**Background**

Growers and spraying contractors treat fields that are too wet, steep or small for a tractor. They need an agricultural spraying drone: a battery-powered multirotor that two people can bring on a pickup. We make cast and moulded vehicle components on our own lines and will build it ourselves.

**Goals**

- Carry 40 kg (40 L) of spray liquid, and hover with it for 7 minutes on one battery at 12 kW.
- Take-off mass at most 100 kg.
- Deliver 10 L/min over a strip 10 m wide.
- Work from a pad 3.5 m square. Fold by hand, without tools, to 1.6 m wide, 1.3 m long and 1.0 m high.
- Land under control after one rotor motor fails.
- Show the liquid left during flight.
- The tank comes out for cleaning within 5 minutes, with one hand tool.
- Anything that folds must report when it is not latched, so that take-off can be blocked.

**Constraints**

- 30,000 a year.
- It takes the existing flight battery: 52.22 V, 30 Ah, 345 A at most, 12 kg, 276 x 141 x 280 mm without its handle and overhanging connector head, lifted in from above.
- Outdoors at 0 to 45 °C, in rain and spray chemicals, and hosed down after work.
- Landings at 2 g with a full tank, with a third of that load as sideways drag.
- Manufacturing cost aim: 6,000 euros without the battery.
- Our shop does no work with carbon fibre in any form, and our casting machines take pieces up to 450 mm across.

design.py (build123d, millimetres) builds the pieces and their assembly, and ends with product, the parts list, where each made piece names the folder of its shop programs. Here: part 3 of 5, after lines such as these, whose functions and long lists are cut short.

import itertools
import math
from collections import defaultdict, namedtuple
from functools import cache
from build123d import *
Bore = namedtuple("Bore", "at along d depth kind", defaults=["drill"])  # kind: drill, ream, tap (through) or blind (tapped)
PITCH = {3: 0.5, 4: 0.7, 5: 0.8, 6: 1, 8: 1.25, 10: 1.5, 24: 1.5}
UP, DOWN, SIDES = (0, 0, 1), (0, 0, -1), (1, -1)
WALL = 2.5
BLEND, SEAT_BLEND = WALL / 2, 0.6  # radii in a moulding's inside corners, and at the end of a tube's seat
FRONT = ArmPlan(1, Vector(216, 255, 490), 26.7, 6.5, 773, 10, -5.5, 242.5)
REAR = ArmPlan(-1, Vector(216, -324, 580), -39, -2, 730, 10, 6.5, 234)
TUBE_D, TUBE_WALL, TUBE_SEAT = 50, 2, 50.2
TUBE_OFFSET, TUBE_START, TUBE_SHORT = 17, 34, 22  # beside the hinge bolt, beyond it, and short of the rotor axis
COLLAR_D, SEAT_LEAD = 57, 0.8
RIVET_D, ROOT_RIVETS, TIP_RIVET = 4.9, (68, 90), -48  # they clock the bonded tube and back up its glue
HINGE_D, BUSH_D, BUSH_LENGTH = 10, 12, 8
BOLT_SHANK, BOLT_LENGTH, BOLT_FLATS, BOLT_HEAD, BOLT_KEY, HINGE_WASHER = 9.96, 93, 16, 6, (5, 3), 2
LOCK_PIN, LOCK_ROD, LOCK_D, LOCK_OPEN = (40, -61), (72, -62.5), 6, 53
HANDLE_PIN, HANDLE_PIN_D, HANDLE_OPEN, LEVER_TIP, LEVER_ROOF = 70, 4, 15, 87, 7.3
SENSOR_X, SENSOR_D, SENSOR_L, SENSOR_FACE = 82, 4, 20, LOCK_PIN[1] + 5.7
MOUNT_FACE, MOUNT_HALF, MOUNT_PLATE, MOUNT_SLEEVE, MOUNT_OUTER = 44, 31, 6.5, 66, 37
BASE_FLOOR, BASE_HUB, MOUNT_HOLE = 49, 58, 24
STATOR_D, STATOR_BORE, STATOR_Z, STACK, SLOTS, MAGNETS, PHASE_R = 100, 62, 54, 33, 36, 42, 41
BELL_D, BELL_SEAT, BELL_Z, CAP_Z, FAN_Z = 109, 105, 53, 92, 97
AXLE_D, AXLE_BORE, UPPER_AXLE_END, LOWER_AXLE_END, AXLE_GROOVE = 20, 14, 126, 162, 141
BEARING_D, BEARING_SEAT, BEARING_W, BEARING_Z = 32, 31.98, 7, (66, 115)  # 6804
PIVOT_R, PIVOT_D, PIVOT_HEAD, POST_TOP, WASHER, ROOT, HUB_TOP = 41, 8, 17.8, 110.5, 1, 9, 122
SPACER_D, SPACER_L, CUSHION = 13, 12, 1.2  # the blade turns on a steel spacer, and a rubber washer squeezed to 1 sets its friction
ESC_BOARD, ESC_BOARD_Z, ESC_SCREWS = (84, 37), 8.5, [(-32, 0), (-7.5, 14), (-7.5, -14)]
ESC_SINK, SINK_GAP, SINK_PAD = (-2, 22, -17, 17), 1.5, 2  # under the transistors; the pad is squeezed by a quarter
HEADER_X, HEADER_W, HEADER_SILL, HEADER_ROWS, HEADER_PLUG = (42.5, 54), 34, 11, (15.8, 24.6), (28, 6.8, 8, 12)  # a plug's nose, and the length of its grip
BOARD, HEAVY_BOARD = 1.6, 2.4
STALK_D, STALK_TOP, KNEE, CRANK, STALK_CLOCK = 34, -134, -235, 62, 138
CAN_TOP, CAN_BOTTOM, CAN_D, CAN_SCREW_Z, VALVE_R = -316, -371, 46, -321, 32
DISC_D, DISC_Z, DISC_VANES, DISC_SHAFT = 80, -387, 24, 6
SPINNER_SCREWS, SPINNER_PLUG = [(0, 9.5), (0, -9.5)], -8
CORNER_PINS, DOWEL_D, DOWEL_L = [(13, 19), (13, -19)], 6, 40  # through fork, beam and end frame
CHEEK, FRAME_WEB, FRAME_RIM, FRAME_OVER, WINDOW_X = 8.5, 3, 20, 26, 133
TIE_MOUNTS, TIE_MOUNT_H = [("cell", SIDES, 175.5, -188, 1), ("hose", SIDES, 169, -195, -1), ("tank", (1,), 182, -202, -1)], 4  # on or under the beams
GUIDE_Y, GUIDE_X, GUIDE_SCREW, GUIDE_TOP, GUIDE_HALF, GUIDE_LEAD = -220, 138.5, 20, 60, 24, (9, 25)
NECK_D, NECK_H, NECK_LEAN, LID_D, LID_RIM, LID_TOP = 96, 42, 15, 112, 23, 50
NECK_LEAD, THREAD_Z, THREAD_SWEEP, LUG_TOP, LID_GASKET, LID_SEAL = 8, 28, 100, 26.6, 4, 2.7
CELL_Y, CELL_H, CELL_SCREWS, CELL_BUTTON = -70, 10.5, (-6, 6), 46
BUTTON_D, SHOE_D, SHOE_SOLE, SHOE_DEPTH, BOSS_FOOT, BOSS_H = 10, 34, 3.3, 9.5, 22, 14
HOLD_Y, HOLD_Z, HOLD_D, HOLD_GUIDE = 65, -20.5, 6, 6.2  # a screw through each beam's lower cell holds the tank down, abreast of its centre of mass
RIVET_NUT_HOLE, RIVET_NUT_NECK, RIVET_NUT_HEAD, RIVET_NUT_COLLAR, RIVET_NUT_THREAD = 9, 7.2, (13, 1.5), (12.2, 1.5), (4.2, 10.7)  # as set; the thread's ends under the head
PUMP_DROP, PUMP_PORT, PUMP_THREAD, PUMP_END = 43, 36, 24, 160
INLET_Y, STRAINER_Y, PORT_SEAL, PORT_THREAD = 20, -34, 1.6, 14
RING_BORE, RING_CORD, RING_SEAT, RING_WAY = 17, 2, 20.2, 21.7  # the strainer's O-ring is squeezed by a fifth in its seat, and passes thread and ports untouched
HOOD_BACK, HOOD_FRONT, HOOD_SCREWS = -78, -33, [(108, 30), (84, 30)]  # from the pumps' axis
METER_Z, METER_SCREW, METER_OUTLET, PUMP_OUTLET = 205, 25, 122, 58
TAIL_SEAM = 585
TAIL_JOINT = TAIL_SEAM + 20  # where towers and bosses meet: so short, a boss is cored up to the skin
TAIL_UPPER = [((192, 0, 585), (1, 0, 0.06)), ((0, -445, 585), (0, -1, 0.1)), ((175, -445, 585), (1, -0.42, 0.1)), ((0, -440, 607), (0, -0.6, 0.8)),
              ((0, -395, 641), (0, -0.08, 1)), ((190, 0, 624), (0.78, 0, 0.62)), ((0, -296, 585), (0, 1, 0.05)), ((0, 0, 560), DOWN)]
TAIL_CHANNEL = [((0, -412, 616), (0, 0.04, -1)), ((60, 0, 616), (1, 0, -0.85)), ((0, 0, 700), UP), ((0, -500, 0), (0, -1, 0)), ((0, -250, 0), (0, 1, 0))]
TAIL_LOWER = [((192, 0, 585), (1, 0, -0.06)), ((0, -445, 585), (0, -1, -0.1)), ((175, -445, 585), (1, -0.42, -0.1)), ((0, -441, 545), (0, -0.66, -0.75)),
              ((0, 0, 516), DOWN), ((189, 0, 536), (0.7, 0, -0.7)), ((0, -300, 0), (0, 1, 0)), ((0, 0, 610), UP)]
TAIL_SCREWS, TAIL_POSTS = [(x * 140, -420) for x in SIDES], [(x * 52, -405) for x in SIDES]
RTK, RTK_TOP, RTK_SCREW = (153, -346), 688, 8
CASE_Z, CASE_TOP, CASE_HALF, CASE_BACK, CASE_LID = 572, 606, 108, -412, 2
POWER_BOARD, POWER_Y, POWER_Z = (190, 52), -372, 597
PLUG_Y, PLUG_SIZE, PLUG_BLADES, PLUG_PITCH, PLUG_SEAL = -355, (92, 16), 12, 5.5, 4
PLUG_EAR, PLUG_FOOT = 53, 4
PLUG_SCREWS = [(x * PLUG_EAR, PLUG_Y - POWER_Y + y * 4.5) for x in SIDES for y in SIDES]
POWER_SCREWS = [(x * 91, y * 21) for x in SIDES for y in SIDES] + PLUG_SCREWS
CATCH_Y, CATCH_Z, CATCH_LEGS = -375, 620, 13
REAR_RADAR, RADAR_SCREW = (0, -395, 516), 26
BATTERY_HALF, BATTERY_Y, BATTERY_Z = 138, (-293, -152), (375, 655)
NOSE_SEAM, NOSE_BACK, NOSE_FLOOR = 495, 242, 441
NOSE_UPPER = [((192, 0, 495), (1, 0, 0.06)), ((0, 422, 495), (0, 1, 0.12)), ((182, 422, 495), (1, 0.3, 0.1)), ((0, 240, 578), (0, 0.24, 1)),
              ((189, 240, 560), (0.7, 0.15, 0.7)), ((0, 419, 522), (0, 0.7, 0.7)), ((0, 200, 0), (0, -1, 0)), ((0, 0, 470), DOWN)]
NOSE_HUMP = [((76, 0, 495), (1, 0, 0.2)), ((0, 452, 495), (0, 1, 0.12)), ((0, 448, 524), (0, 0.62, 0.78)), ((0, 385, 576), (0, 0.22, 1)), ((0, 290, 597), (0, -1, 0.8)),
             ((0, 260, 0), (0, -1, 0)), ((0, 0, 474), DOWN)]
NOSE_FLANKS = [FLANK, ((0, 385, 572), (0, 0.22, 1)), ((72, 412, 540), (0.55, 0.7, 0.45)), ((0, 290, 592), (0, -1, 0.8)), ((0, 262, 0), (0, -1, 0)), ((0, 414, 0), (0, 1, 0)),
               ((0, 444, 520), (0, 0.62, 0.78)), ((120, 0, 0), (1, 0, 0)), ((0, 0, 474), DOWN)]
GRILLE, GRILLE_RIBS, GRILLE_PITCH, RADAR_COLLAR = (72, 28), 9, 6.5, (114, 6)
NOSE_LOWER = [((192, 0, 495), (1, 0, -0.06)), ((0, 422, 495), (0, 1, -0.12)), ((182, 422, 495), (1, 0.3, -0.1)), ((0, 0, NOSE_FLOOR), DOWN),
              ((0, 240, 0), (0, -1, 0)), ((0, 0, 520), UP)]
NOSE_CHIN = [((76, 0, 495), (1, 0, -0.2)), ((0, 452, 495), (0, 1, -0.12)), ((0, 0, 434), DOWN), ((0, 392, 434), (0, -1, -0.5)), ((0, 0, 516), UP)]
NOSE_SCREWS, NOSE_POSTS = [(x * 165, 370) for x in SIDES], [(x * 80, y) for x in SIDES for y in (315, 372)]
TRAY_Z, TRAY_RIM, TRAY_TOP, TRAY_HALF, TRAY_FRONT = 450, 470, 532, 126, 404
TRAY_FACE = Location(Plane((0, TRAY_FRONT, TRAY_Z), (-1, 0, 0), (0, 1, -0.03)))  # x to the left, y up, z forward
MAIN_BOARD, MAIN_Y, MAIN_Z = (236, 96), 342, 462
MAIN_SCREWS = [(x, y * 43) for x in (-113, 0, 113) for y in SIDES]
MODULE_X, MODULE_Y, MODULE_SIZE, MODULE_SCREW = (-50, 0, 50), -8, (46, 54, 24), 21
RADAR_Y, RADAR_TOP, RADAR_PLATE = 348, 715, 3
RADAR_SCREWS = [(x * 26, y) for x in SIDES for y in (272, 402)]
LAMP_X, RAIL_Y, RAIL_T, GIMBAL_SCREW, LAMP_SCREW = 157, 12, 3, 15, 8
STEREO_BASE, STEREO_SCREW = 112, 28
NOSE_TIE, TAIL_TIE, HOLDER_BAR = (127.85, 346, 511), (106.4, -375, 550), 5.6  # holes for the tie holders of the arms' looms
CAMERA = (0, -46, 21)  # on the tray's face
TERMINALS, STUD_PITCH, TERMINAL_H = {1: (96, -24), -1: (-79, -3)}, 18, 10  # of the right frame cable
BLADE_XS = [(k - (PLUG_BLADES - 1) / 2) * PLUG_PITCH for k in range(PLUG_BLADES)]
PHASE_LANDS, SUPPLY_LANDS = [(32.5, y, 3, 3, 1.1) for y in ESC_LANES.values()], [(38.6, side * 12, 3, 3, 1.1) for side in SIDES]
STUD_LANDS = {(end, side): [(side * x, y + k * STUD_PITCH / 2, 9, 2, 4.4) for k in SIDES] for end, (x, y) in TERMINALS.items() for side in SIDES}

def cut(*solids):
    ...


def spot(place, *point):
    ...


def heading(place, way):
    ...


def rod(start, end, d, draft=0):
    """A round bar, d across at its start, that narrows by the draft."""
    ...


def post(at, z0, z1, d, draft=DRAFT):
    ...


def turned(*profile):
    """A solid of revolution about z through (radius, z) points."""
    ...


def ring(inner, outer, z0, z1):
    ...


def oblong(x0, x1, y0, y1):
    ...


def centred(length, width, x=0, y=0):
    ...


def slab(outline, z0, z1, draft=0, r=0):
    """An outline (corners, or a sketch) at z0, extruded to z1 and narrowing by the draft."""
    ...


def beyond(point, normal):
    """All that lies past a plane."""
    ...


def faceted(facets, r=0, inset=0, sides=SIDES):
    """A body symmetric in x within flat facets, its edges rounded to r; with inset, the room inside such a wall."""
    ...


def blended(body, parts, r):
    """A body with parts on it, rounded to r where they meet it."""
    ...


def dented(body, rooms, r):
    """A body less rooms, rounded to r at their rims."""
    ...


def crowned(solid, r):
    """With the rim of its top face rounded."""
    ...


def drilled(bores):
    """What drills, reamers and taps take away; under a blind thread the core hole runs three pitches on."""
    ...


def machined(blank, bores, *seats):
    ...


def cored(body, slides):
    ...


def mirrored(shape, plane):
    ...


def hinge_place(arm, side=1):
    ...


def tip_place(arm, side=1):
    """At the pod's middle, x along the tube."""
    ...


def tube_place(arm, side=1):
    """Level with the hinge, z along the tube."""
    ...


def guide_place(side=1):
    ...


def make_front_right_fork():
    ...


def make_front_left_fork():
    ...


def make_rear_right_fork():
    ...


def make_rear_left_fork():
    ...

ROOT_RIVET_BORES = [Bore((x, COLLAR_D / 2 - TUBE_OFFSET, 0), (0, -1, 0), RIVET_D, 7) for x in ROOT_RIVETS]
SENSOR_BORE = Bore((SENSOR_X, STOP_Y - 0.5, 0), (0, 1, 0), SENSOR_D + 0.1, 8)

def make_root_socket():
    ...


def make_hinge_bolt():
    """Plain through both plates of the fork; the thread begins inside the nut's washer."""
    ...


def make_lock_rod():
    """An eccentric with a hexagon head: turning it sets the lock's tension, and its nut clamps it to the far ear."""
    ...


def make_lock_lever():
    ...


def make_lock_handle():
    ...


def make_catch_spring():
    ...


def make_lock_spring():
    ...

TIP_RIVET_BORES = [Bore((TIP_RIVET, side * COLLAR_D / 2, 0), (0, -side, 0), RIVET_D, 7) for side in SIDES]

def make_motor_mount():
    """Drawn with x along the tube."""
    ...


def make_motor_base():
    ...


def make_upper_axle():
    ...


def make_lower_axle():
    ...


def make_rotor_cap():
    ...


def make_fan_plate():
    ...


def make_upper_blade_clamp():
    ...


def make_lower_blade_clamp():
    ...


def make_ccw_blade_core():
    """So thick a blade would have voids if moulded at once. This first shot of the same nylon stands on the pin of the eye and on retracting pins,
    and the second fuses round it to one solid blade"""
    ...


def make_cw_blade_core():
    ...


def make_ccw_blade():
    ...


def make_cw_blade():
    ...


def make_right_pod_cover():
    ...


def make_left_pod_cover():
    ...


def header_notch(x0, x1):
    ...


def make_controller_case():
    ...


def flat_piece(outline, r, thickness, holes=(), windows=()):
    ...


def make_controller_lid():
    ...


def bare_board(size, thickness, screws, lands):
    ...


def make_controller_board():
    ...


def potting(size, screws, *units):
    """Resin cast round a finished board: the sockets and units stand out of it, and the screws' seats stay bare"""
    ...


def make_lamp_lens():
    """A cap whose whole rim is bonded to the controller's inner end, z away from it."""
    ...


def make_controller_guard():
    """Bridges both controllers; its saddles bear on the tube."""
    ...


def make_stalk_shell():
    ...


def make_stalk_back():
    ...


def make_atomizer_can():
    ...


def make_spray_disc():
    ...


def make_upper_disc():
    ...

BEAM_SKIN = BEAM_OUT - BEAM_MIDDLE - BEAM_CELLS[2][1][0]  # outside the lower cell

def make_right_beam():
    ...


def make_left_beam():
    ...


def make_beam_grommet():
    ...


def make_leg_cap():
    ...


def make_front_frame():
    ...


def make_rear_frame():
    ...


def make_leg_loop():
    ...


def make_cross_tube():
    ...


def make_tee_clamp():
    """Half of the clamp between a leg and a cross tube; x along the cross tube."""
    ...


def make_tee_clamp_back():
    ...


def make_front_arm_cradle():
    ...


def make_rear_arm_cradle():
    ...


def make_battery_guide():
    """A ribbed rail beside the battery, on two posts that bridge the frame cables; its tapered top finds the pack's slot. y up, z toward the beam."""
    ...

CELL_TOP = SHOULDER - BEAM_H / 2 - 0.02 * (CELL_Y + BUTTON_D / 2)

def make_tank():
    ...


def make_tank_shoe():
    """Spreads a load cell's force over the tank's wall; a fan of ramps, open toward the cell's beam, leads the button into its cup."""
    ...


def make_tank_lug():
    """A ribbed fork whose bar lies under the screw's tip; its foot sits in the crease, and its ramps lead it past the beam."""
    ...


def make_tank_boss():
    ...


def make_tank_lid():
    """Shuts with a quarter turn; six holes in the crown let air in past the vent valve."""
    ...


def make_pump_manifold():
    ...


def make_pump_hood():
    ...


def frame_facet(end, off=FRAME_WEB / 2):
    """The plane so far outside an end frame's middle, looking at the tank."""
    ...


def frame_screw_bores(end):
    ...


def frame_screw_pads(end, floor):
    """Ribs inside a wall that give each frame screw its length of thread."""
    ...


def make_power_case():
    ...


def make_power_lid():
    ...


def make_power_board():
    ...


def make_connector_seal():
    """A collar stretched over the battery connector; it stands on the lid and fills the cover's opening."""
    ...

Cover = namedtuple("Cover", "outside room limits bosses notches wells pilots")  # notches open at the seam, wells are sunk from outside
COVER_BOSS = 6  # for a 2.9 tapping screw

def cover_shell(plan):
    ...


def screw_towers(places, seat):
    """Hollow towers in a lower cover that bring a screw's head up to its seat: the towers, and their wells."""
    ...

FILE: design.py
@cache
def tail_upper_plan():
    collars = lambda inset: [crowned(post((side * RTK[0], RTK[1]), 625, 654 - inset, 57 - 2 * inset, 4), BLEND) for side in SIDES]
    body = cache(lambda inset: blended(dented(faceted(TAIL_UPPER, 7, inset), [faceted(TAIL_CHANNEL, 5, -inset)], BLEND), collars(inset), BLEND + inset))
    notches = [slab(centred(50, 130, side * 195, -343), TAIL_SEAM, 623, 3) for side in SIDES]
    notches += [slab(centred(380, 30, 0, -295), TAIL_SEAM, 617, 3), slab(centred(112, 60, 0, PLUG_Y + 52), TAIL_SEAM, 640, 3, 8)]
    wells = [post((side * RTK[0], RTK[1]), 654 - WALL, 670, 43, -3) for side in SIDES]
    ovals = ((PLUG_SIZE[0] + 2 * PLUG_SEAL, PLUG_SIZE[1] + 2 * PLUG_SEAL, PLUG_Y), (2 * CATCH_LEGS + 10, 10, CATCH_Y + 0.4))
    wells += [slab(centred(long, wide, 0, y), 613, 630, -1, wide / 2 - 0.5) - body(WALL) for long, wide, y in ovals]
    floor = Plane(TAIL_CHANNEL[0][0], (1, 0, 0), -Vector(TAIL_CHANNEL[0][1]))
    wells.append(floor * (slab(oblong(-54, 54, 22, 82), -0.5, 3, -5, 9) + [post((side * 42, 38), -1.2, 0, 5, -20) for side in SIDES]))  # the battery head's seat, with two dimples
    return Cover(body(0), body(WALL), beyond((0, 0, TAIL_SEAM), UP), [post(at, TAIL_JOINT, 660, COVER_BOSS, -0.6) for at in TAIL_SCREWS], notches, wells,
                 [post(at, TAIL_JOINT, TAIL_JOINT + 13.5, 2.4, 0.5) for at in TAIL_SCREWS])


@cache
def tail_lower_plan():
    blister = [((26, 0, 498), (1, 0, -0.45)), ((0, -396, 498), (0, -1, -0.7)), ((0, 0, 498), DOWN), ((0, -310, 0), (0, 1, 0)), ((0, 0, 535), UP)]
    body = lambda inset: faceted(TAIL_LOWER, 7, inset) + [Pos(side * 92, 0, 0) * faceted(blister, 6, inset) for side in SIDES]
    seam, posts = screw_towers(TAIL_SCREWS, TAIL_JOINT), screw_towers(TAIL_POSTS, CASE_Z)
    radar = [post((x, REAR_RADAR[1]), REAR_RADAR[2] + WALL, 500, d, -1) for x, d in ((-RADAR_SCREW, 4.5), (0, 14), (RADAR_SCREW, 4.5))]
    notches = [slab(centred(50, 130, side * 200, -343), TAIL_SEAM, 534, 3) for side in SIDES]
    limits = beyond((0, 0, TAIL_SEAM), DOWN) - beyond(*frame_facet(-1, 23)) + [post(at, TAIL_SEAM, TAIL_JOINT + 1, 16, 0) for at in TAIL_SCREWS]
    return Cover(body(0), body(WALL), limits, seam[0] + posts[0], notches, seam[1] + posts[1] + radar, [])


def make_upper_tail_cover():
    return cover_shell(tail_upper_plan())


def make_lower_tail_cover():
    return cover_shell(tail_lower_plan())


# ---------------------------------------------------------------- nose

TRAY_WALLS = [((TRAY_HALF, 0, TRAY_Z), (1, 0, -0.03)), ((0, TRAY_FRONT, TRAY_Z), (0, 1, -0.03)), ((0, 0, TRAY_Z), DOWN)]


def tray_body():
    return faceted([*TRAY_WALLS, frame_facet(1), ((0, 0, TRAY_TOP), UP)])

def tray_notches():
    """Both sides are cut down to a low rim, but for a lug to which the arm's loom is tied."""
    _, y, z = NOSE_TIE
    lugs = Plane.YZ * slab([(y - 15, TRAY_RIM), (y + 15, TRAY_RIM), (y + 7, z + HOLDER_BAR), (y - 7, z + HOLDER_BAR)], -160, 160)
    return [Plane.XZ * slab([(side * 46, TRAY_TOP + 1), (side * 56, TRAY_RIM), (side * 150, TRAY_RIM), (side * 150, TRAY_TOP + 1)], -450, -200) - lugs for side in SIDES]


@cache
def tray_blank():
    """A shallow tray for the distribution board, whose end walls rise in the middle to carry the radar."""
    with BuildPart() as tray:
        add(tray_body())
        bosses = [post((x, MAIN_Y + y), MAIN_Z, TRAY_Z, 6.4, -3) for x, y in MAIN_SCREWS] + [post(at, TRAY_Z + 6, TRAY_Z, 8, -3) for at in NOSE_POSTS]
        bosses += [slab(centred(7, 16, x, y + math.copysign(4.5, y - RADAR_Y)), TRAY_TOP, TRAY_Z, -0.8, 3) for x, y in RADAR_SCREWS]
        bosses += frame_screw_pads(1, TRAY_Z)
        cut(faceted([*TRAY_WALLS, frame_facet(1, FRAME_WEB / 2 + 3), ((0, 0, TRAY_TOP + 20), UP)], 5, 3) - bosses)
        cut(*tray_notches())
    return tray.part


def tray_bores():
    back = heading(TRAY_FACE, DOWN)
    front = [Bore(spot(TRAY_FACE, side * x, y, 0), back, 4.5, 4) for side in SIDES for x, y in ((GIMBAL_SCREW, RAIL_Y), (STEREO_SCREW + 10, NOSE_SEAM - TRAY_Z))]
    ties = [Bore((side * NOSE_TIE[0], *NOSE_TIE[1:]), (-side, 0, 0), 5, 5) for side in SIDES]
    drains = [Bore((side * 100, MAIN_Y, TRAY_Z), UP, 4, 4) for side in SIDES]
    return [*frame_screw_bores(1), *front, *ties, *drains, *(Bore((x, MAIN_Y + y, MAIN_Z), DOWN, 3, 7.5, "blind") for x, y in MAIN_SCREWS),
            *(Bore((*at, TRAY_Z), UP, 3, 7, "tap") for at in NOSE_POSTS), *(Bore((*at, TRAY_TOP), DOWN, 3, 7, "blind") for at in RADAR_SCREWS)]


def make_nose_tray():
    return machined(tray_blank(), tray_bores())


RADAR_PLATE_FLAT = (oblong(-44, 44, 265, 408), 6, RADAR_PLATE, [*((at, 3.4) for at in RADAR_SCREWS), *(((k * RADAR_SCREW, RADAR_Y), 4.5 if k else 20) for k in (-1, 0, 1))])
RAIL_SIZE = (2 * LAMP_X + 30, 16)
RAIL_BORES = [Bore((side * x, 0, RAIL_T), DOWN, 4.5, RAIL_T + 1) for side in SIDES for x in (GIMBAL_SCREW, LAMP_X - LAMP_SCREW, LAMP_X + LAMP_SCREW)]
MODULE_HOLES = [(x, MODULE_Y + side * MODULE_SCREW) for x in MODULE_X for side in SIDES]


def make_radar_plate():
    return flat_piece(*RADAR_PLATE_FLAT)


def make_lamp_rail():
    return machined(slab(centred(*RAIL_SIZE), 0, RAIL_T), RAIL_BORES)


def make_distribution_board():
    return bare_board(MAIN_BOARD, HEAVY_BOARD, MAIN_SCREWS + MODULE_HOLES, STUD_LANDS[1, 1] + STUD_LANDS[1, -1])


def nose_notches(fork, lamp):
    """From the seam to these heights: for the forks and the floodlamps; and the stereo camera's two eyes."""
    out = []
    for side in SIDES:
        out += [slab(centred(50, 130, side * 200, 268), NOSE_SEAM, fork, 3), slab(centred(41, 40, side * LAMP_X, 422), NOSE_SEAM, lamp, 3),
                rod((side * STEREO_BASE / 2, 440, NOSE_SEAM), (side * STEREO_BASE / 2, 460, NOSE_SEAM), 21) & slab(centred(200, 40, 0, 438), NOSE_SEAM, lamp, 3)]
    return out


@cache
def nose_upper_plan():
    crown, up = Vector(NOSE_HUMP[3][0]), Vector(NOSE_HUMP[3][1]).normalized()

    @cache
    def body(inset):
        bonnet = blended(faceted(NOSE_UPPER, 7, inset), [faceted(NOSE_FLANKS, 7, inset)], BLEND + 1 + inset)
        collar = post((0, RADAR_Y), 540, 620, RADAR_COLLAR[0] - 2 * inset, 6) - beyond(crown + up * (RADAR_COLLAR[1] - inset), up)
        for part in (faceted(NOSE_HUMP, 7, inset), crowned(collar, BLEND)):
            bonnet = blended(bonnet, [part], BLEND + inset)
        return bonnet

    wells = [post((0, RADAR_Y), 550, 620, 89, -1) - body(WALL)]
    return Cover(body(0), body(WALL), beyond((0, 0, NOSE_SEAM), UP) - beyond((0, NOSE_BACK, NOSE_SEAM), (0, -1, 0.05)), [post(at, NOSE_SEAM, 580, COVER_BOSS, -0.6) for at in NOSE_SCREWS],
                 nose_notches(548, 518), wells, [post(at, NOSE_SEAM, NOSE_SEAM + 12, 2.4, 0.5) for at in NOSE_SCREWS])


@cache
def nose_lower_plan():
    body = lambda inset: blended(faceted(NOSE_LOWER, 7, inset), [faceted(NOSE_CHIN, 7, inset)], BLEND + inset)
    seam, posts = screw_towers(NOSE_SCREWS, NOSE_SEAM), screw_towers(NOSE_POSTS, TRAY_Z)
    gimbal = slab(oblong(-41, 41, 395, 444), 450, 430, 3, 2)
    return Cover(body(0), body(WALL), beyond((0, 0, NOSE_SEAM), DOWN) - beyond(*frame_facet(1, 22)), seam[0] + posts[0], [*nose_notches(456, 447), gimbal], seam[1] + posts[1], [])


def make_upper_nose_cover():
    return cover_shell(nose_upper_plan())


def make_lower_nose_cover():
    return cover_shell(nose_lower_plan())


def make_nose_grille():
    """A framed, ribbed panel on each flank of the radar; it is shut toward the board, and its duct is left out"""
    with BuildPart() as grille:
        add(slab(centred(*GRILLE), 0, 4, 3, 5))
        cut(slab(centred(GRILLE[0] - 4.6, GRILLE[1] - 4.6), 4, 1.8, 3, 3))
        with GridLocations(GRILLE_PITCH, 0, GRILLE_RIBS, 1):
            add(slab(centred(1.4, GRILLE[1] - 7), 1.8, 5, 2))
    return grille.part


# ---------------------------------------------------------------- bought parts

def screw(d, length, head, high, domed):
    with BuildPart() as part:
        crown = [(head / 2, high * 0.3), (head * 0.42, high * 0.66), (head * 0.27, high)] if domed else [(head / 2, high - 0.4), (head / 2 - 0.4, high)]
        add(turned((0, -length), (d * 0.4, -length), (d / 2, d * 0.1 - length), (d / 2, 0), (head / 2, 0), *crown, (0, high)))
        with BuildSketch(Plane.XY.offset(high)):
            RegularPolygon(d * 0.33, 6, major_radius=False)
        extrude(amount=-high * 0.6, mode=Mode.SUBTRACT)
    return part.part


def standard_screw(name):
    kind, size = name.split()
    d, length = map(float, size.lstrip("M").split("x"))
    head, high = {"ISO7380": (min(1.9 * d, 10.5), 0.55 * d), "ISO4762": (1.5 * d + 1, d), "TAPPING": (1.9 * d, 0.83 * d)}[kind]
    return screw(d, length, head, high, kind != "ISO4762")


def nut(d, flats, high, total):
    with BuildPart() as part:
        with BuildSketch():
            RegularPolygon(flats / 2, 6, major_radius=False)
        extrude(amount=high)
        add(post((0, 0), high, total, flats * 0.94, 20))
        Cylinder(d / 2, 3 * total, mode=Mode.SUBTRACT)
    return part.part


def make_hinge_bush():
    return turned((HINGE_D / 2 + 0.03, -BUSH_LENGTH), (BUSH_D / 2, -BUSH_LENGTH), (BUSH_D / 2, 0), (9, 0), (9, 1), (HINGE_D / 2 + 0.03, 1))


def rivet_places(arm, side):
    """Two in the root socket and two in the motor mount, z outward."""
    ends = (hinge_place(arm, side), ROOT_RIVET_BORES), (tip_place(arm, side), TIP_RIVET_BORES)
    return [place * Location(Plane(bore.at, z_dir=-Vector(bore.along))) for place, bores in ends for bore in bores]


def arm_tube(arm, side):
    """Its holes set the roll of the pod, so each arm has its own."""
    holes = [place * post((0, 0), 0, -8, RIVET_D, 0) for place in rivet_places(arm, side)] + [hinge_place(arm, side) * drilled([SENSOR_BORE])[0]]
    return cored(ring(TUBE_D - 2 * TUBE_WALL, TUBE_D, TUBE_START, arm.reach - TUBE_SHORT), [tube_place(arm, side).inverse() * hole for hole in holes])


def make_tube_rivet():
    grip, r = (COLLAR_D - TUBE_D) / 2 + TUBE_WALL + 0.25, RIVET_D / 2
    return turned((1.2, 1.4), (3, 1.2), (4.75, 0.4), (4.75, 0), (r, 0), (r, -grip), (3.3, -grip), (3.3, -grip - 1.5), (2, -grip - 3), (0, -grip - 3), (0, 0), (1.2, 0))


def make_rivet_nut():
    (head, high), (collar, fold), (start, end) = RIVET_NUT_HEAD, RIVET_NUT_COLLAR, RIVET_NUT_THREAD
    r, neck = RIVET_NUT_HOLE / 2, RIVET_NUT_NECK / 2
    return turned((neck, high), (head / 2, high), (head / 2, 0), (r, 0), (r, -BEAM_SKIN), (collar / 2, -BEAM_SKIN), (collar / 2, -BEAM_SKIN - fold), (r, -BEAM_SKIN - fold),
                  (r, 0.4 - end), (r - 0.4, -end), (HOLD_D / 2, -end), (HOLD_D / 2, -start), (neck, -start))


def make_stator():
    with BuildPart() as stator:
        add(ring(STATOR_BORE, 74, STATOR_Z, STATOR_Z + STACK))
        add(ring(74, 96, STATOR_Z - 3, STATOR_Z + STACK + 3))  # windings
        add(slab(centred(17, 6, 0, PHASE_R), MOUNT_FACE - 2, STATOR_Z - 3, 0, 2.5))  # sleeve of the phase leads
        with BuildSketch(Plane.XY.offset(STATOR_Z)):
            Circle(STATOR_D / 2)
            Circle(47, mode=Mode.SUBTRACT)
            with PolarLocations(STATOR_D / 2, SLOTS):
                Rectangle(8, 1.8, mode=Mode.SUBTRACT)
        extrude(amount=STACK)
    return stator.part


def make_magnet_ring():
    with BuildPart() as rotor:
        add(ring(BELL_SEAT, BELL_D, BELL_Z, CAP_Z))
        with Locations((0, 0, STATOR_Z + STACK / 2)), PolarLocations(STATOR_D / 2 + 1.6, MAGNETS):
            Box(2.2, 6, STACK)
    return rotor.part


def plug_nose(play=0):
    """With the beads that latch it; z out of the header's mouth."""
    wide, high, deep, _ = HEADER_PLUG
    return slab(centred(wide + 2 * play, high + 2 * play), 0, -deep, 0, 3) + [rod((side * (wide / 2 - 0.6), -1, -4), (side * (wide / 2 - 0.6), 1, -4), 2 + 2 * play) for side in SIDES]


def header_mouth(row):
    return Location(Plane((HEADER_X[1], 0, row), (0, 1, 0), (1, 0, 0)))


def make_controller_header():
    """Bonded into the case's notch; the legs of its signal pins are left out"""
    with BuildPart() as header:
        add(header_notch(*HEADER_X))
        for row, lands in zip(HEADER_ROWS, (SUPPLY_LANDS, PHASE_LANDS)):
            for x, y, d, *_ in lands:
                add([post((x, y), ESC_BOARD_Z - 1, row, d - 0.1, 0), slab(oblong(x - 2, HEADER_X[0], y - 2, y + 2), row - 1, row + 1), post((x, y), ESC_BOARD_Z + BOARD, row, d + 0.6, 0)])
            cut(header_mouth(row) * plug_nose(0.05))
    return header.part


def make_controller_plug():
    wide, high, _, grip = HEADER_PLUG
    with BuildPart() as plug:
        add([plug_nose(), slab(centred(wide + 3, high + 1.6), 0, grip, 2, 3)])
    return plug.part


def circlip(groove, thick, lug):
    r = groove / 2
    with BuildPart() as clip:
        with BuildSketch():
            with Locations((-0.5, 0)):
                Circle(r + lug - 0.1)
            with Locations(*((r + lug - 0.5, side * (lug + 1)) for side in SIDES)):
                Circle(lug)
                Circle(0.45 * lug, mode=Mode.SUBTRACT)
            Circle(r, mode=Mode.SUBTRACT)
            with Locations((r + 1.5, 0)):
                Rectangle(8, 1.8, mode=Mode.SUBTRACT)
        extrude(amount=thick)
    return clip.part


ANTENNA_TAPS = [Bore((14, 0, -AXLE_GROOVE), (-1, 0, 0), 3, 4.2, "tap")]


def make_link_antenna():
    with BuildPart() as antenna:
        add(turned((10.05, STALK_TOP), (14, STALK_TOP), (14, -147), (12, -163), (8.5, -172), (6, -252), (4, -256), (0, -256), (0, -LOWER_AXLE_END), (10.05, -LOWER_AXLE_END)))
        cut(*drilled(ANTENNA_TAPS))
    return antenna.part


SPINNER_Z = CAN_TOP - WALL
SPINNER_TAPS = [Bore((*at, SPINNER_Z), DOWN, 3, 5, "tap") for at in SPINNER_SCREWS]


def make_atomizer_plug():
    return turned((0, -7), (4.5, -7), (4.5, -5), (4.85, -4), (4.5, -3.4), (4.5, 0), (5.8, 0), (5.8, 4), (3.5, 6), (0, 6))


def make_atomizer_motor():
    """Base with its driver and socket, and the wound stator."""
    z = SPINNER_Z
    return machined(turned((0, z), (15, z), (15, z - 14), (6, z - 14), (6, z - 17), (15, z - 17), (15, z - 43), (3.05, z - 43), (3.05, z - 10), (0, z - 10)), SPINNER_TAPS,
                    Pos(SPINNER_PLUG, 0, z) * make_atomizer_plug())


def make_atomizer_bell():
    z = SPINNER_Z
    with BuildPart() as bell:
        add(turned((0, z - 10), (3, z - 10), (3, z - 44), (15.3, z - 44), (15.3, z - 15), (18.3, z - 15), (18.3, z - 47), (6, z - 48), (6, DISC_Z + 6), (3, DISC_Z + 6), (3, DISC_Z - 11), (0, DISC_Z - 11)))
        cut(slab(oblong(2.5, 4, -3, 3), DISC_Z + 6, DISC_Z - 12))
    return bell.part


VALVE_TOP, HOSE_D, PUSH_IN = CAN_BOTTOM + 34, 8, (14, 16)


def push_in(mouth, way):
    """Adds an ISO 14743 push-in socket for the 8 mm hose; its collet and O-ring are left out"""
    floor = Vector(mouth) + Vector(way) * PUSH_IN[1]
    add(rod(mouth, floor, PUSH_IN[0]))
    cut(rod(mouth, floor, HOSE_D + 0.1))


def make_drip_valve():
    with BuildPart() as valve:
        add(turned((0, CAN_BOTTOM - 7), (6.05, CAN_BOTTOM - 7), (6.05, CAN_BOTTOM + 10), (8, CAN_BOTTOM + 10), (8, VALVE_TOP - 4), (0, VALVE_TOP - 4)))
        push_in((0, 0, VALVE_TOP), DOWN)
        cut(ring(11.5, 13, CAN_BOTTOM - 1.1, CAN_BOTTOM))
        cut(post((0, 0), VALVE_TOP, CAN_BOTTOM - 3, 5, 0), rod((0, 0, CAN_BOTTOM - 1), (10, 0, CAN_BOTTOM - 6), 4))  # its jet aims at the discs' eye
    return valve.part


def make_load_cell():
    with BuildPart() as cell:
        add([slab(centred(23, 14), 0, 5), slab(oblong(-9, 9, 5, 32), 1.5, CELL_H), slab(oblong(-8, 8, 32, CELL_BUTTON), 1.5, 7), post((0, CELL_BUTTON), 1.5, 7, 16, 0)])
        add(post((0, CELL_BUTTON), 7, CELL_TOP - SHOE_SOLE, BUTTON_D, 0))
        cut(*(post((x, 0), 0, 6, 4.5, 0) for x in CELL_SCREWS), *(rod((-10, y, 6), (10, y, 6), 5.5) for y in (18, 22)))
    return cell.part


def make_tie_mount():
    with BuildPart() as mount:
        add([slab(centred(12, 12), 0, 1.2), slab(centred(5, 9), 1.2, TIE_MOUNT_H)])
        cut(slab(centred(6, 5), 1.2, 2.8))
    return mount.part


def make_tie_holder():
    """A split, barbed stem, and a bar beside it that the tie goes round."""
    with BuildPart() as holder:
        add([post((0, 0), 0, -3.4, 4.9, 0), post((0, 0), -3.4, -5.4, 5.7, 20), slab(oblong(-4.5, 4.5, -4.5, HOLDER_BAR), 0, 1.5), slab(oblong(-2.5, 2.5, HOLDER_BAR - 2.5, HOLDER_BAR), 1.5, 11)])
        cut(slab(centred(2.4, 7), -0.2, -6))
    return holder.part


PUMP_TAPS = [Bore((x, HOOD_FRONT, z), (0, 1, 0), 4, 8, "tap") for x, z in HOOD_SCREWS]
PUMP_NIPPLE, UNION_COLLAR = (PUMP_OUTLET, -45, 58), (39, 42)


def make_pump_union():
    """Turns on the collar of the pump's inlet, so it screws into the manifold while the pump stands still."""
    with BuildPart() as union:
        add(turned((7, PUMP_PORT - PORT_THREAD), (12, PUMP_PORT - PORT_THREAD), (12, PUMP_PORT), (23, PUMP_PORT), (23, 46), (14.2, 46),
                   (14.2, UNION_COLLAR[1]), (17.2, UNION_COLLAR[1]), (17.2, UNION_COLLAR[0]), (7, UNION_COLLAR[0])))
        with PolarLocations(24, 12):
            add(slab(centred(5, 4), PUMP_PORT, 46, 0, 1))
    return union.part


@cache
def make_right_pump():
    """Inlet collar, volute, can of the magnetic coupling, motor and end guard along x."""
    with BuildPart() as pump:
        add(Plane.YZ * turned((7, UNION_COLLAR[0]), (17, UNION_COLLAR[0]), (17, UNION_COLLAR[1]), (14, UNION_COLLAR[1]), (14, 48), (26, 49), (26, 72), (23, 74), (23, 100), (25, 101),
                              (25, 140), (0, 140), (0, 96), (10.1, 96), (10.1, 60), (7, 60)))
        add(Plane.YZ * slab([(-16, -30), (16, -30), (30, -8), (24, 30), (-24, 30), (-30, -8)], 138, PUMP_END, 12, 7))
        add([slab(oblong(76, 116, HOOD_FRONT, -10), 14, 36), slab(centred(12, 10, 92), -20, -34)])
        with BuildLine() as outlet:
            FilletPolyline((PUMP_OUTLET, -10, 8), (*PUMP_NIPPLE[:2], 34), (*PUMP_NIPPLE[:2], 50), radius=10)
        for d, mode in ((10, Mode.ADD), (6, Mode.SUBTRACT)):
            with BuildSketch(Plane(outlet.line @ 0, z_dir=outlet.line % 0)):
                Circle(d / 2)
            sweep(path=outlet.line, mode=mode)
        push_in(PUMP_NIPPLE, DOWN)
        cut(rod((52, 0, 0), (66, 0, 0), 42), *drilled(PUMP_TAPS))
    return pump.part


def make_left_pump():
    return mirrored(make_right_pump(), Plane.YZ)


def make_impeller():
    with BuildPart() as impeller:
        add(turned((0, 62), (19, 62), (19, 65), (10, 65), (10, 96), (0, 96)))
        with PolarLocations(0, 6):
            add(slab(oblong(6, 18, 2, 3.6), 62, 52.2))
    return impeller.part


def make_vent_valve():
    return turned((0, -1.6), (3, -1.6), (9, -0.6), (9, 0), (1.5, 0), (1.5, WALL), (2.1, WALL), (1, WALL + 2), (0, WALL + 2))


NOSE_RING = -45


def make_strainer():
    """The O-ring on its open nose seals in the manifold, so all liquid leaves by the windows; their mesh is left out"""
    nose = RING_SEAT / 2 - 0.2
    with BuildPart() as strainer:
        add(turned((7.3, NOSE_RING - 2.4), (nose, NOSE_RING - 2.4), (nose, NOSE_RING + 2.4), (8.5, NOSE_RING + 2.4),
                   (8.5, -PORT_THREAD), (12, -PORT_THREAD), (12, 0), (19, 0), (18, 16), (0, 16), (0, 0), (7.3, 0)))
        cut(ring(RING_BORE, 22, NOSE_RING - 1.4, NOSE_RING + 1.4))
        with PolarLocations(0, 4):
            cut(slab(oblong(5, 9, -4.5, 4.5), NOSE_RING + 4, -PORT_THREAD - 2))
        with PolarLocations(19, 6):
            add(post((0, 0), 0, 15, 8, 3))
    return strainer.part


METER_BACK = HOOD_BACK + WALL
METER_TAPS = [Bore((side * METER_SCREW, METER_BACK, METER_Z), (0, 1, 0), 4, 8, "tap") for side in SIDES]


def make_flow_meter():
    with BuildPart() as meter:
        add(slab(oblong(-48, 48, METER_BACK, -37), METER_Z - 28, METER_Z + 28, 0, 5))
        for side in SIDES:
            corner, inlet, outlet = (side * 34, -47, METER_Z + 18), (side * 34, -47, METER_Z - 40), (side * METER_OUTLET, -47, METER_Z + 18)
            add([rod(corner, inlet, 10), rod(corner, outlet, 10)])
            cut(rod(corner, inlet, 6), rod((side * 30, -47, METER_Z + 18), outlet, 6.4))
            push_in(inlet, UP)
            push_in(outlet, (-side, 0, 0))
        cut(*drilled(METER_TAPS))
    return meter.part


PLUG_TOP = 620


def plug_blades():
    """Five blades a pole, two short ones for data between them, and two pointed guide pins."""
    pin = turned((0, PLUG_TOP), (2, PLUG_TOP), (2, PLUG_TOP + 16), (0.6, PLUG_TOP + 19), (0, PLUG_TOP + 19))
    return [slab(centred(1.5, 10, x, PLUG_Y), PLUG_TOP, PLUG_TOP + (15 if abs(x) > PLUG_PITCH else 11)) for x in BLADE_XS] + [Pos(side * 40, PLUG_Y) * pin for side in SIDES]


def make_battery_connector():
    """Its foot is screwed through the board to the case's piers, so no force passes the solder."""
    with BuildPart() as plug:
        add([slab(centred(*PLUG_SIZE, 0, PLUG_Y), POWER_Z + HEAVY_BOARD, PLUG_TOP, 0, PLUG_SIZE[1] / 2 - 0.5), *plug_blades()])
        add(slab(centred(2 * PLUG_EAR + 10, PLUG_SIZE[1] + 2, 0, PLUG_Y), POWER_Z + HEAVY_BOARD, POWER_Z + HEAVY_BOARD + PLUG_FOOT, 0, 2))
        cut(*(post((x, POWER_Y + y), POWER_Z, CASE_TOP, 3.2, 0) for x, y in PLUG_SCREWS))
    return plug.part


def make_battery():
    """Finned pack with a handle, rails and ledges for the guides, and a head that reaches over the connector and hooks under the catch."""
    (back, front), (bottom, top) = BATTERY_Y, BATTERY_Z
    ledge = guide_place().position.Z + GUIDE_TOP
    with BuildPart() as battery:
        add(slab(oblong(-BATTERY_HALF, BATTERY_HALF, back, front), bottom, top))
        chamfer(battery.edges(), 10)
        cut(*(slab(centred(6, 5, side * BATTERY_HALF, GUIDE_Y + k * y), bottom + 25, top - 70) for side in SIDES for k in SIDES for y in (32, 42, 52)))
        add(slab(centred(2 * GUIDE_X + 14, 40, 0, GUIDE_Y), ledge, ledge + 14, 0, 3))
        add(slab(oblong(-50, 50, PLUG_Y - 10, back + 20), PLUG_TOP + 2, top - 2, 6, 6))
        add(Plane.XZ * slab([(-75, top), (-48, 686), (48, 686), (75, top), (58, top), (42, 674), (-42, 674), (-58, top)], -GUIDE_Y - 12, -GUIDE_Y + 12))
        add([slab(centred(2 * GUIDE_X + 8, 4, 0, GUIDE_Y + k * 26.5), bottom + 15, ledge) for k in SIDES])
        hook = [(20, 26), (2.6, 26), (2.6, -1.9), (1.7, -1.9), (3.4, -7), (4.6, -7), (4.6, 22), (20, 22)]
        add(Pos(0, CATCH_Y, CATCH_Z) * (Plane.YZ * slab(hook, -6, 6)))
        add(post((0, back + 36), top, top + 2, 16, 0))  # power button
        cut(*plug_blades())
    return battery.part


RTK_Z = CASE_TOP + CASE_LID
RTK_TAPS = [Bore((0, side * RTK_SCREW, RTK_Z), UP, 3, 8, "tap") for side in SIDES]
RADAR_TAPS = [Bore((side * RADAR_SCREW, 0, 0), UP, 4, 8, "tap") for side in SIDES]


CATCH_TAPS = [Bore((side * CATCH_LEGS, CATCH_Y, RTK_Z), UP, 3, 7, "tap") for side in SIDES]


def make_battery_catch():
    with BuildPart() as catch:
        with BuildLine() as bow:
            FilletPolyline(*((side * CATCH_LEGS, CATCH_Y, z) for side in SIDES for z in (RTK_Z, CATCH_Z)[::side]), radius=4)
        with BuildSketch(Plane(bow.line @ 0, z_dir=UP)):
            Circle(2.5)
        sweep(path=bow.line)
        cut(*drilled(CATCH_TAPS))
    return catch.part


def make_positioning_antenna():
    return machined(turned((0, RTK_Z), (12, RTK_Z), (12, 616), (19, 622), (19, 650), (20.5, 651), (19, RTK_TOP - 3), (16.5, RTK_TOP), (0, RTK_TOP)), RTK_TAPS)


def make_radar_base():
    with BuildPart() as base:
        add(turned((0, 0), (43, 0), (43, 50), (40.2, 82), (41, 82.5), (41, 85), (0, 85)))
        skin = turned((42, 50), (50, 50), (50, 82), (39.2, 82))
        cut(*drilled(RADAR_TAPS), skin & Rot(0, 0, 135) * (Plane.YZ * slab(centred(10, 24, 0, 66), 30, 50, 0, 2)))  # recess of the status lamp
    return base.part


def make_radome():
    with BuildPart() as radome:
        add(post((0, 0), 85, RADAR_TOP - TRAY_TOP - RADAR_PLATE, 79, 1))
        fillet(radome.edges().sort_by(Axis.Z)[-1], 4)
    return radome.part


def make_rear_radar():
    with BuildPart() as radar:
        add(slab(centred(86, 40), 0, 24, 2, 10))
        add(slab(centred(82, 62), 16, 82, 3, 22))
        fillet(radar.edges().group_by(Axis.Z)[-1], 12)
        for side in SIDES:
            add(Location(Plane((side * 30, 19.4, 8), z_dir=(0, 1, 0))) * screw(3, 2, 5.7, 1.7, True))
        cut(*drilled(RADAR_TAPS))
    return radar.part


STEREO_TAPS = [Bore((side * (STEREO_SCREW + 10), 0, 0), UP, 4, 8, "tap") for side in SIDES]
LAMP_TAPS = [Bore((side * LAMP_SCREW, 0, 0), UP, 4, 8, "tap") for side in SIDES]
GIMBAL_TAPS = [Bore((side * GIMBAL_SCREW, RAIL_Y, RAIL_T), UP, 4, 8, "tap") for side in SIDES]


def make_stereo_camera():
    with BuildPart() as bar:
        add(slab(centred(STEREO_BASE + 20, 24), 0, 34, 0, 10))
        for side in SIDES:
            add(post((side * STEREO_BASE / 2, 1.4), 34, 48, 19, 0))
            cut(post((side * STEREO_BASE / 2, 1.4), 48, 46, 14, 45), post((side * STEREO_SCREW, 0), 34, 31.4, 9, 0))
            add(Pos(side * STEREO_SCREW, 0, 31.4) * screw(4, 2, 7.6, 2.2, True))
        cut(*drilled(STEREO_TAPS))
    return bar.part


LAMP_EYES = [(0, 2), (0, 36)]


def make_floodlamp():
    with BuildPart() as lamp:
        add(slab(oblong(-17, 17, -13, 53), 0, 17, 3, 7))
        chamfer(lamp.edges().group_by(Axis.Z)[-1], 2)
        cut(*drilled(LAMP_TAPS), *(post(at, 13, 18, 20, 0) for at in LAMP_EYES), slab(oblong(-12.5, 12.5, -9.4, 48.5), 17, 16, 30, 5))
    return lamp.part


def make_gimbal():
    _, y, z = CAMERA
    with BuildPart() as gimbal:
        add(slab([(-25, RAIL_Y + 8), (-25, -4), (-19, y + 24), (19, y + 24), (25, -4), (25, RAIL_Y + 8)], RAIL_T, 30, 0, 2))
        add(slab(oblong(-36, 23, y + 23, y + 27), 8, 34, 0, 1))
        add([Plane.YZ * slab(oblong(y - 17, y + 26, z - 17, z + 17), x0, x1, 0, 12) for x0, x1 in ((-38, -16.2), (16.2, 24))])  # motor and bearing
        cut(rod((-24, y, z), (21, y, z), 8.1), *drilled(GIMBAL_TAPS))
    return gimbal.part


def make_pilot_camera():
    with BuildPart() as camera:
        Box(32, 28, 32)
        fillet(camera.edges(), 4)
        add(rod((-23.9, 0, 0), (20.9, 0, 0), 8))
        cut(post((0, 0), 16, 13, 19, 45), slab(centred(23, 20), 16, 15.2, 20, 3))
    return camera.part


STUDS, LUG = [(0, side * STUD_PITCH / 2, TERMINAL_H) for side in SIDES], 1.5


def make_stud_terminal():
    with BuildPart() as terminal:
        add([slab(centred(14, STUD_PITCH + 12), 0, TERMINAL_H, 0, 2), slab(centred(14, 1.5), TERMINAL_H, TERMINAL_H + 10)])
        add([post(stud[:2], TERMINAL_H, TERMINAL_H + 10, 5, 0) for stud in STUDS])
    return terminal.part


def make_terminal_cap():
    return turned((4.4, 0.5), (5.6, 0.5), (5.6, 6), (4, 10), (0, 10), (0, 9), (3.2, 9), (4.4, 6))


BOARD_PLACES = {1: Pos(0, MAIN_Y, MAIN_Z), -1: Pos(0, POWER_Y, POWER_Z + HEAVY_BOARD) * Rot(0, 180, 0)}


def terminal_seat(end, side):
    return Pos(side * TERMINALS[end][0], TERMINALS[end][1], HEAVY_BOARD)


def make_power_potting():
    return potting(POWER_BOARD, POWER_SCREWS, BOARD_PLACES[-1].inverse() * make_battery_connector(), *(terminal_seat(-1, side) * make_stud_terminal() for side in SIDES))


def make_distribution_potting():
    return potting(MAIN_BOARD, MAIN_SCREWS + MODULE_HOLES, *(Pos(x, MODULE_Y, HEAVY_BOARD) * make_module() for x in MODULE_X), *(terminal_seat(1, side) * make_stud_terminal() for side in SIDES))


MODULE_TAPS = [Bore((0, side * MODULE_SCREW, 0), UP, 3, 8, "tap") for side in SIDES]


def make_module():
    length, width, high = MODULE_SIZE
    with BuildPart() as module:
        add(slab(centred(length, width), 0, high - 4, 1, 4))
        add([slab(centred(2, width - 24, x, -6), high - 4, high, 2) for x in range(-18, 19, 6)])
        cut(*drilled(MODULE_TAPS))
    return module.part


# ---------------------------------------------------------------- list of pieces

CAST, FORGED, NYLON = "aluminium A380", "aluminium 6061-T6", "PA6-GF30"
BLACK, DARK, GREY, PAINT, ANODISED = "#26272b plastic", "#3b3c42 plastic", "#8b8d8a plastic", "#26272b paint", "#303136 anodised"

MADE = {
    "Right beam": (make_right_beam, "aluminium 6063-T6", ANODISED), "Left beam": (make_left_beam, "aluminium 6063-T6", ANODISED),
    "Front frame": (make_front_frame, CAST, PAINT), "Rear frame": (make_rear_frame, CAST, PAINT),
    "Front right fork": (make_front_right_fork, CAST, PAINT), "Front left fork": (make_front_left_fork, CAST, PAINT),
    "Rear right fork": (make_rear_right_fork, CAST, PAINT), "Rear left fork": (make_rear_left_fork, CAST, PAINT),
    "Leg loop": (make_leg_loop, "aluminium 6063-T6", ANODISED), "Cross tube": (make_cross_tube, "aluminium 6063-T6", ANODISED),
    "Leg cap": (make_leg_cap, CAST, PAINT), "Tee clamp": (make_tee_clamp, NYLON, BLACK), "Tee clamp back": (make_tee_clamp_back, NYLON, BLACK),
    "Beam grommet": (make_beam_grommet, "TPE", "black rubber"), "Battery guide": (make_battery_guide, NYLON, BLACK),
    "Front arm cradle": (make_front_arm_cradle, NYLON, BLACK), "Rear arm cradle": (make_rear_arm_cradle, NYLON, BLACK),
    "Root socket": (make_root_socket, CAST, PAINT), "Lock lever": (make_lock_lever, CAST, PAINT), "Lock handle": (make_lock_handle, NYLON, BLACK),

    "Lock spring": (make_lock_spring, "stainless spring steel 301", "stainless steel"), "Lock rod": (make_lock_rod, "stainless steel 304", "stainless steel"),
    "Catch spring": (make_catch_spring, "stainless spring steel 301", "stainless steel"), "Hinge bolt": (make_hinge_bolt, "bolt steel 23MnB4", "zinc steel"),
    "Motor mount": (make_motor_mount, CAST, "#b9bcc0 paint"), "Motor base": (make_motor_base, CAST, PAINT),
    "Upper axle": (make_upper_axle, "aluminium 7075-T6", "grey anodised"), "Lower axle": (make_lower_axle, "aluminium 7075-T6", "grey anodised"),
    "Rotor cap": (make_rotor_cap, FORGED, ANODISED), "Fan plate": (make_fan_plate, NYLON, BLACK),
    "Upper blade clamp": (make_upper_blade_clamp, FORGED, ANODISED), "Lower blade clamp": (make_lower_blade_clamp, FORGED, ANODISED),
    "CCW propeller blade": (make_ccw_blade, NYLON, DARK), "CW propeller blade": (make_cw_blade, NYLON, DARK),
    "CCW blade core": (make_ccw_blade_core, NYLON, DARK), "CW blade core": (make_cw_blade_core, NYLON, DARK),
    "Right pod cover": (make_right_pod_cover, NYLON, DARK), "Left pod cover": (make_left_pod_cover, NYLON, DARK),
    "Controller case": (make_controller_case, CAST, "#45464a paint"), "Controller lid": (make_controller_lid, "aluminium 5052-H32", ANODISED),
    "Controller board": (make_controller_board, "FR4", "green"), "Controller guard": (make_controller_guard, NYLON, DARK),
    "Red lamp lens": (make_lamp_lens, "PC", "#f0505a plastic"), "Green lamp lens": (make_lamp_lens, "PC", "#50e090 plastic"),
    "Stalk shell": (make_stalk_shell, NYLON, BLACK), "Stalk back": (make_stalk_back, NYLON, BLACK), "Atomizer can": (make_atomizer_can, NYLON, DARK),
    "Spray disc": (make_spray_disc, NYLON, DARK), "Upper disc": (make_upper_disc, NYLON, DARK),
    "Tank": (make_tank, "HDPE", "#e2dfcb plastic"), "Tank lid": (make_tank_lid, "PP", DARK),
    "Tank shoe": (make_tank_shoe, "HDPE", "#e2dfcb plastic"), "Tank boss": (make_tank_boss, "HDPE", "#e2dfcb plastic"),
    "Tank lug": (make_tank_lug, "HDPE", "#e2dfcb plastic"),
    "Pump manifold": (make_pump_manifold, "HDPE", BLACK), "Pump hood": (make_pump_hood, "ASA", DARK),
    "Power case": (make_power_case, CAST, PAINT), "Power lid": (make_power_lid, "aluminium 5052-H32", "grey anodised"), "Power board": (make_power_board, "FR4", "green"),
    "Connector seal": (make_connector_seal, "TPE", "black rubber"), "Upper tail cover": (make_upper_tail_cover, "ASA", GREY), "Lower tail cover": (make_lower_tail_cover, "ASA", GREY),
    "Nose tray": (make_nose_tray, CAST, PAINT), "Radar plate": (make_radar_plate, "aluminium 5052-H32", ANODISED),
    "Lamp rail": (make_lamp_rail, "aluminium 6063-T6", ANODISED), "Distribution board": (make_distribution_board, "FR4", "green"),
    "Nose grille": (make_nose_grille, "ASA", BLACK), "Upper nose cover": (make_upper_nose_cover, "ASA", GREY), "Lower nose cover": (make_lower_nose_cover, "ASA", GREY),
}


def unit(make, name, finish, grams=None, taps=(), male=None, material=None):
    """A bought piece; male is (diameter, from, to)."""
    threads = [{"male": False, "d": b.d, "pitch": PITCH[b.d], "from": Vector(b.at), "to": Vector(b.at) + Vector(b.along) * b.depth} for b in taps]
    threads += [{"male": True, "d": male[0], "pitch": PITCH[male[0]], "from": male[1], "to": male[2]}] if male else []
    entry = {"bought": name, "finish": finish, "grams": grams, "threads": threads, "material": material}
    return make, {key: value for key, value in entry.items() if value}


MOTOR = "frameless brushless outrunner motor 10033, 48 KV, 52 V 4000 W, sensorless"
SPINNER = "sealed brushless outrunner motor 3026 with driver, 52 V 250 W, shaft 6"
PUMP = "magnetic-drive impeller pump with brushless motor and driver, 52 V 100 W, 6 L/min at 2.5 bar, swivel union M24x1.5, 8 mm push-in outlet"
GIMBAL = "pilot camera 12 MP on a tilt gimbal, brushless motor with magnetic encoder, 100BASE-T1, 12 V 4 W"
RADAR = "phased-array omnidirectional radar, 12 V 12 W"
CLIP = {"material": "stainless spring steel 301", "finish": "stainless steel", "flexible": True}
BOUGHT = {
    **{f"{end} {hand} arm tube": unit(lambda arm=arm, side=side: arm_tube(arm, side), f"roll-wrapped carbon fibre tube 50 x 2 x {arm.reach - TUBE_SHORT - TUBE_START}, glass ply at both ends, drilled {hand}",
                                      DARK, grams, material="carbon fibre") for end, arm, grams in (("Front", FRONT, 335), ("Rear", REAR, 315)) for hand, side in (("right", 1), ("left", -1))},
    "Tube rivet": (make_tube_rivet, {"bought": "closed-end blind rivet ISO 16585 4.8x12", "material": "stainless steel", "finish": "blackened steel", "set": True}),
    "Rivet nut": (make_rivet_nut, {"bought": "blind rivet nut M6, flat head, sheet 0.5-3, steel", "material": "zinc steel", "finish": "zinc steel", "grams": 4.3, "set": True,
                                   "threads": [{"male": False, "d": HOLD_D, "pitch": PITCH[HOLD_D], "from": (0, 0, -RIVET_NUT_THREAD[0]), "to": (0, 0, -RIVET_NUT_THREAD[1])}]}),
    "Lock sensor": unit(lambda: post((0, 0), 0, SENSOR_L, SENSOR_D, 0), "inductive proximity sensor, factor 1 (1.5 mm range on all metals), smooth barrel 4 x 20, IP67, NPN, 12 V",
                        "stainless steel", 1.5, material="stainless steel"),
    "Corner pin": unit(lambda: post((0, 0), 0, -DOWEL_L, DOWEL_D + 0.08, 0), "grooved pin ISO 8740 6x40", "zinc steel", material="steel"),
    "Hinge washer": (lambda: ring(10.5, 20, 0, HINGE_WASHER), {"bought": "ISO7089 M10"}),
    "Hinge bush": unit(make_hinge_bush, "flanged composite bush 10 x 12 x 9, flange 18", "tin-plated steel", 3.4, material="mild steel strip with sintered bronze and PTFE lining"),
    "Lock pin": unit(lambda: screw(LOCK_D, 85, 10, 4, False), "low head screw DIN 7984 M6x85, plain shank", "zinc steel", male=(6, (0, 0, -75), (0, 0, -85)), material="steel"),
    "Handle pin": unit(lambda: post((0, 0), 0, 26, HANDLE_PIN_D + 0.08, 0), "grooved pin ISO 8740 4x26", "stainless steel", material="stainless steel"),
    "Motor stator": unit(make_stator, MOTOR, "copper", 900, material="copper on electrical steel"),
    "Motor magnet ring": unit(make_magnet_ring, MOTOR, "#3b3c42 paint", 320, material="steel and NdFeB"),
    "Bearing inner ring": (lambda: ring(AXLE_D, 23.8, 0, BEARING_W), {"bought": "BEARING 6804"}),
    "Bearing outer ring": (lambda: ring(24, BEARING_D, 0, BEARING_W), {"bought": "BEARING 6804"}),
    "Circlip": (lambda: circlip(19, 1.2, 2.2), {"bought": "shaft circlip DIN 471 20 x 1.2", **CLIP}),
    "Valve circlip": (lambda: circlip(11.5, 1, 1.7), {"bought": "shaft circlip DIN 471 12 x 1", **CLIP}),
    "Blade washer": unit(lambda: ring(SPACER_D + 0.2, 24, 0, WASHER), "ptfe washer 13.2 x 24 x 1", "white plastic", 0.7, material="PTFE"),
    "Blade cushion": unit(lambda: ring(SPACER_D + 0.2, 24, 0, CUSHION), "rubber washer 13.2 x 24 x 1.2", "black rubber", material="rubber EPDM"),
    "Blade spacer": unit(lambda: ring(PIVOT_D + 0.1, SPACER_D, 0, SPACER_L), "ground spacer sleeve 8.1 x 13 x 12", "stainless steel", material="stainless steel"),
    "Blade bolt, thread lock": unit(lambda: screw(PIVOT_D, 35, PIVOT_HEAD, 4.4, True), "flanged button head screw ISO 7380-2 M8x35 10.9, plain shank", "zinc steel",
                                    male=(8, (0, 0, -15), (0, 0, -35)), material="steel"),
    "Link antenna": unit(make_link_antenna, "dipole antenna 2.4 and 5.8 GHz", BLACK, 35, ANTENNA_TAPS, material="plastic"),
    "Antenna set screw": (lambda: post((0, 0), 0, -5, 3, 0), {"bought": "ISO4026 M3x5"}),
    "Atomizer motor": unit(make_atomizer_motor, SPINNER, ANODISED, 130, SPINNER_TAPS, material="aluminium"),
    "Atomizer motor bell": unit(make_atomizer_bell, SPINNER, "stainless steel", 75, male=(6, (0, 0, DISC_Z + 1), (0, 0, DISC_Z - 11)), material="stainless steel"),
    "Drip valve": unit(make_drip_valve, "anti-drip valve with jet, 8 mm push-in port", BLACK, 15, material="PP"),
    "Right pump": unit(make_right_pump, PUMP + ", right", BLACK, 460, PUMP_TAPS, material="PP"),
    "Left pump": unit(make_left_pump, PUMP + ", left", BLACK, 460, [b._replace(at=(-b.at[0], *b.at[1:])) for b in PUMP_TAPS], material="PP"),
    **{f"{hand.capitalize()} pump union": unit(make_pump_union, f"{PUMP}, {hand}", BLACK, 20, male=(PUMP_THREAD, (0, 0, PUMP_PORT), (0, 0, PUMP_PORT - PORT_THREAD)), material="PP") for hand in ("right", "left")},
    "Right pump impeller": unit(make_impeller, PUMP + ", right", "white plastic", 40, material="PP"),
    "Left pump impeller": unit(make_impeller, PUMP + ", left", "white plastic", 40, material="PP"),
    "Strainer": unit(make_strainer, "strainer cartridge 50 mesh with cap, M24x1.5", BLACK, 25, male=(PUMP_THREAD, (0, 0, 0), (0, 0, -PORT_THREAD)), material="PP"),
    "Flow meter": unit(make_flow_meter, "dual electromagnetic flow meter, 12 V 1 W, 8 mm push-in ports", BLACK, 260, METER_TAPS, material="plastic"),
    "Load cell": unit(make_load_cell, "bending beam load cell 50 kg with CAN amplifier", "aluminium", 35, material="aluminium"),
    "Battery": unit(make_battery, "lithium-ion flight battery 52.22 V 30 Ah with power switch, fuse, protection and thermistors", "#303136 plastic", 12000, material="plastic"),
    "Battery connector": unit(make_battery_connector, "flanged blade connector, 12 blades, 350 A", "brass", 110),
    "Stud terminal": (make_stud_terminal, {"bought": "two-pole board terminal with M5 studs, 150 A", "material": "PA66 and brass", "finish": "brass", "grams": 18,
                                           "threads": [{"male": True, "d": 5, "pitch": PITCH[5], "from": stud, "to": (*stud[:2], TERMINAL_H + 10)} for stud in STUDS]}),
    "Lid gasket": unit(lambda: ring(88, 101, NECK_H + LID_SEAL - LID_GASKET, NECK_H + LID_SEAL), "closed-cell FKM sponge gasket 88 x 101 x 4", "black rubber", 3, material="foam"),
    **{f"{end} arm grommet": unit(lambda d=d: ring(d, TUBE_D - 2 * TUBE_WALL + 0.5, -3, 3), f"slit rubber grommet 46.5 x {d} x 6", "black rubber", material="rubber EPDM")
       for end, d in (("Front", 14.5), ("Rear", 17.5))},
    "Mount grommet": unit(lambda: ring(MOUNT_HOLE - 3, MOUNT_HOLE, MOUNT_FACE - 8, MOUNT_FACE), "rubber sleeve grommet 24 x 21 x 8", "black rubber", material="rubber EPDM"),
    "Cradle pad": unit(lambda: slab(centred(6, 14), 0, 3), "rubber pad 6 x 14 x 3", "black rubber", material="rubber NBR"),
    "Port gasket": unit(lambda: ring(PUMP_THREAD, 29, 0, 2), "flat gasket 24 x 29 x 2", "black rubber", material="rubber FKM"),
    "Strainer O-ring": (lambda: Solid.make_torus((RING_BORE + RING_CORD) / 2, RING_CORD / 2), {"bought": f"ORING {RING_BORE}x{RING_CORD}", "material": "rubber FKM"}),
    "Vent valve": unit(make_vent_valve, "umbrella check valve 18, opens at 5 mbar", "black rubber", material="rubber FKM"),
    "Battery catch": unit(make_battery_catch, "bow handle of 5 mm rod, 26 between M3 holes", "stainless steel", taps=CATCH_TAPS, material="stainless steel"),
    "Tie holder": unit(make_tie_holder, "push-in cable tie holder for a 5 mm hole", BLACK, 0.4, material="PA66"),
    "Tie mount": unit(make_tie_mount, "self-adhesive cable tie mount 12 x 12", BLACK, 0.4, material="PA66"),
    "Thermal pad": unit(lambda: slab(oblong(*ESC_SINK), ESC_BOARD_Z - SINK_GAP, ESC_BOARD_Z - SINK_GAP + SINK_PAD), "soft thermal pad 24 x 34 x 2, 6 W/mK", "grey rubber", 5, material="silicone"),
    "Controller header": unit(make_controller_header, "sealed angled board header IP67, 5 poles 60 A (120 A for 30 s) and 7 signal pins, 100 V", BLACK, 18, material="PA66"),
    "Supply plug": unit(make_controller_plug, "sealed latching plug IP67, 2 poles 60 A and 7 signal pins", BLACK, 9, material="PA66"),
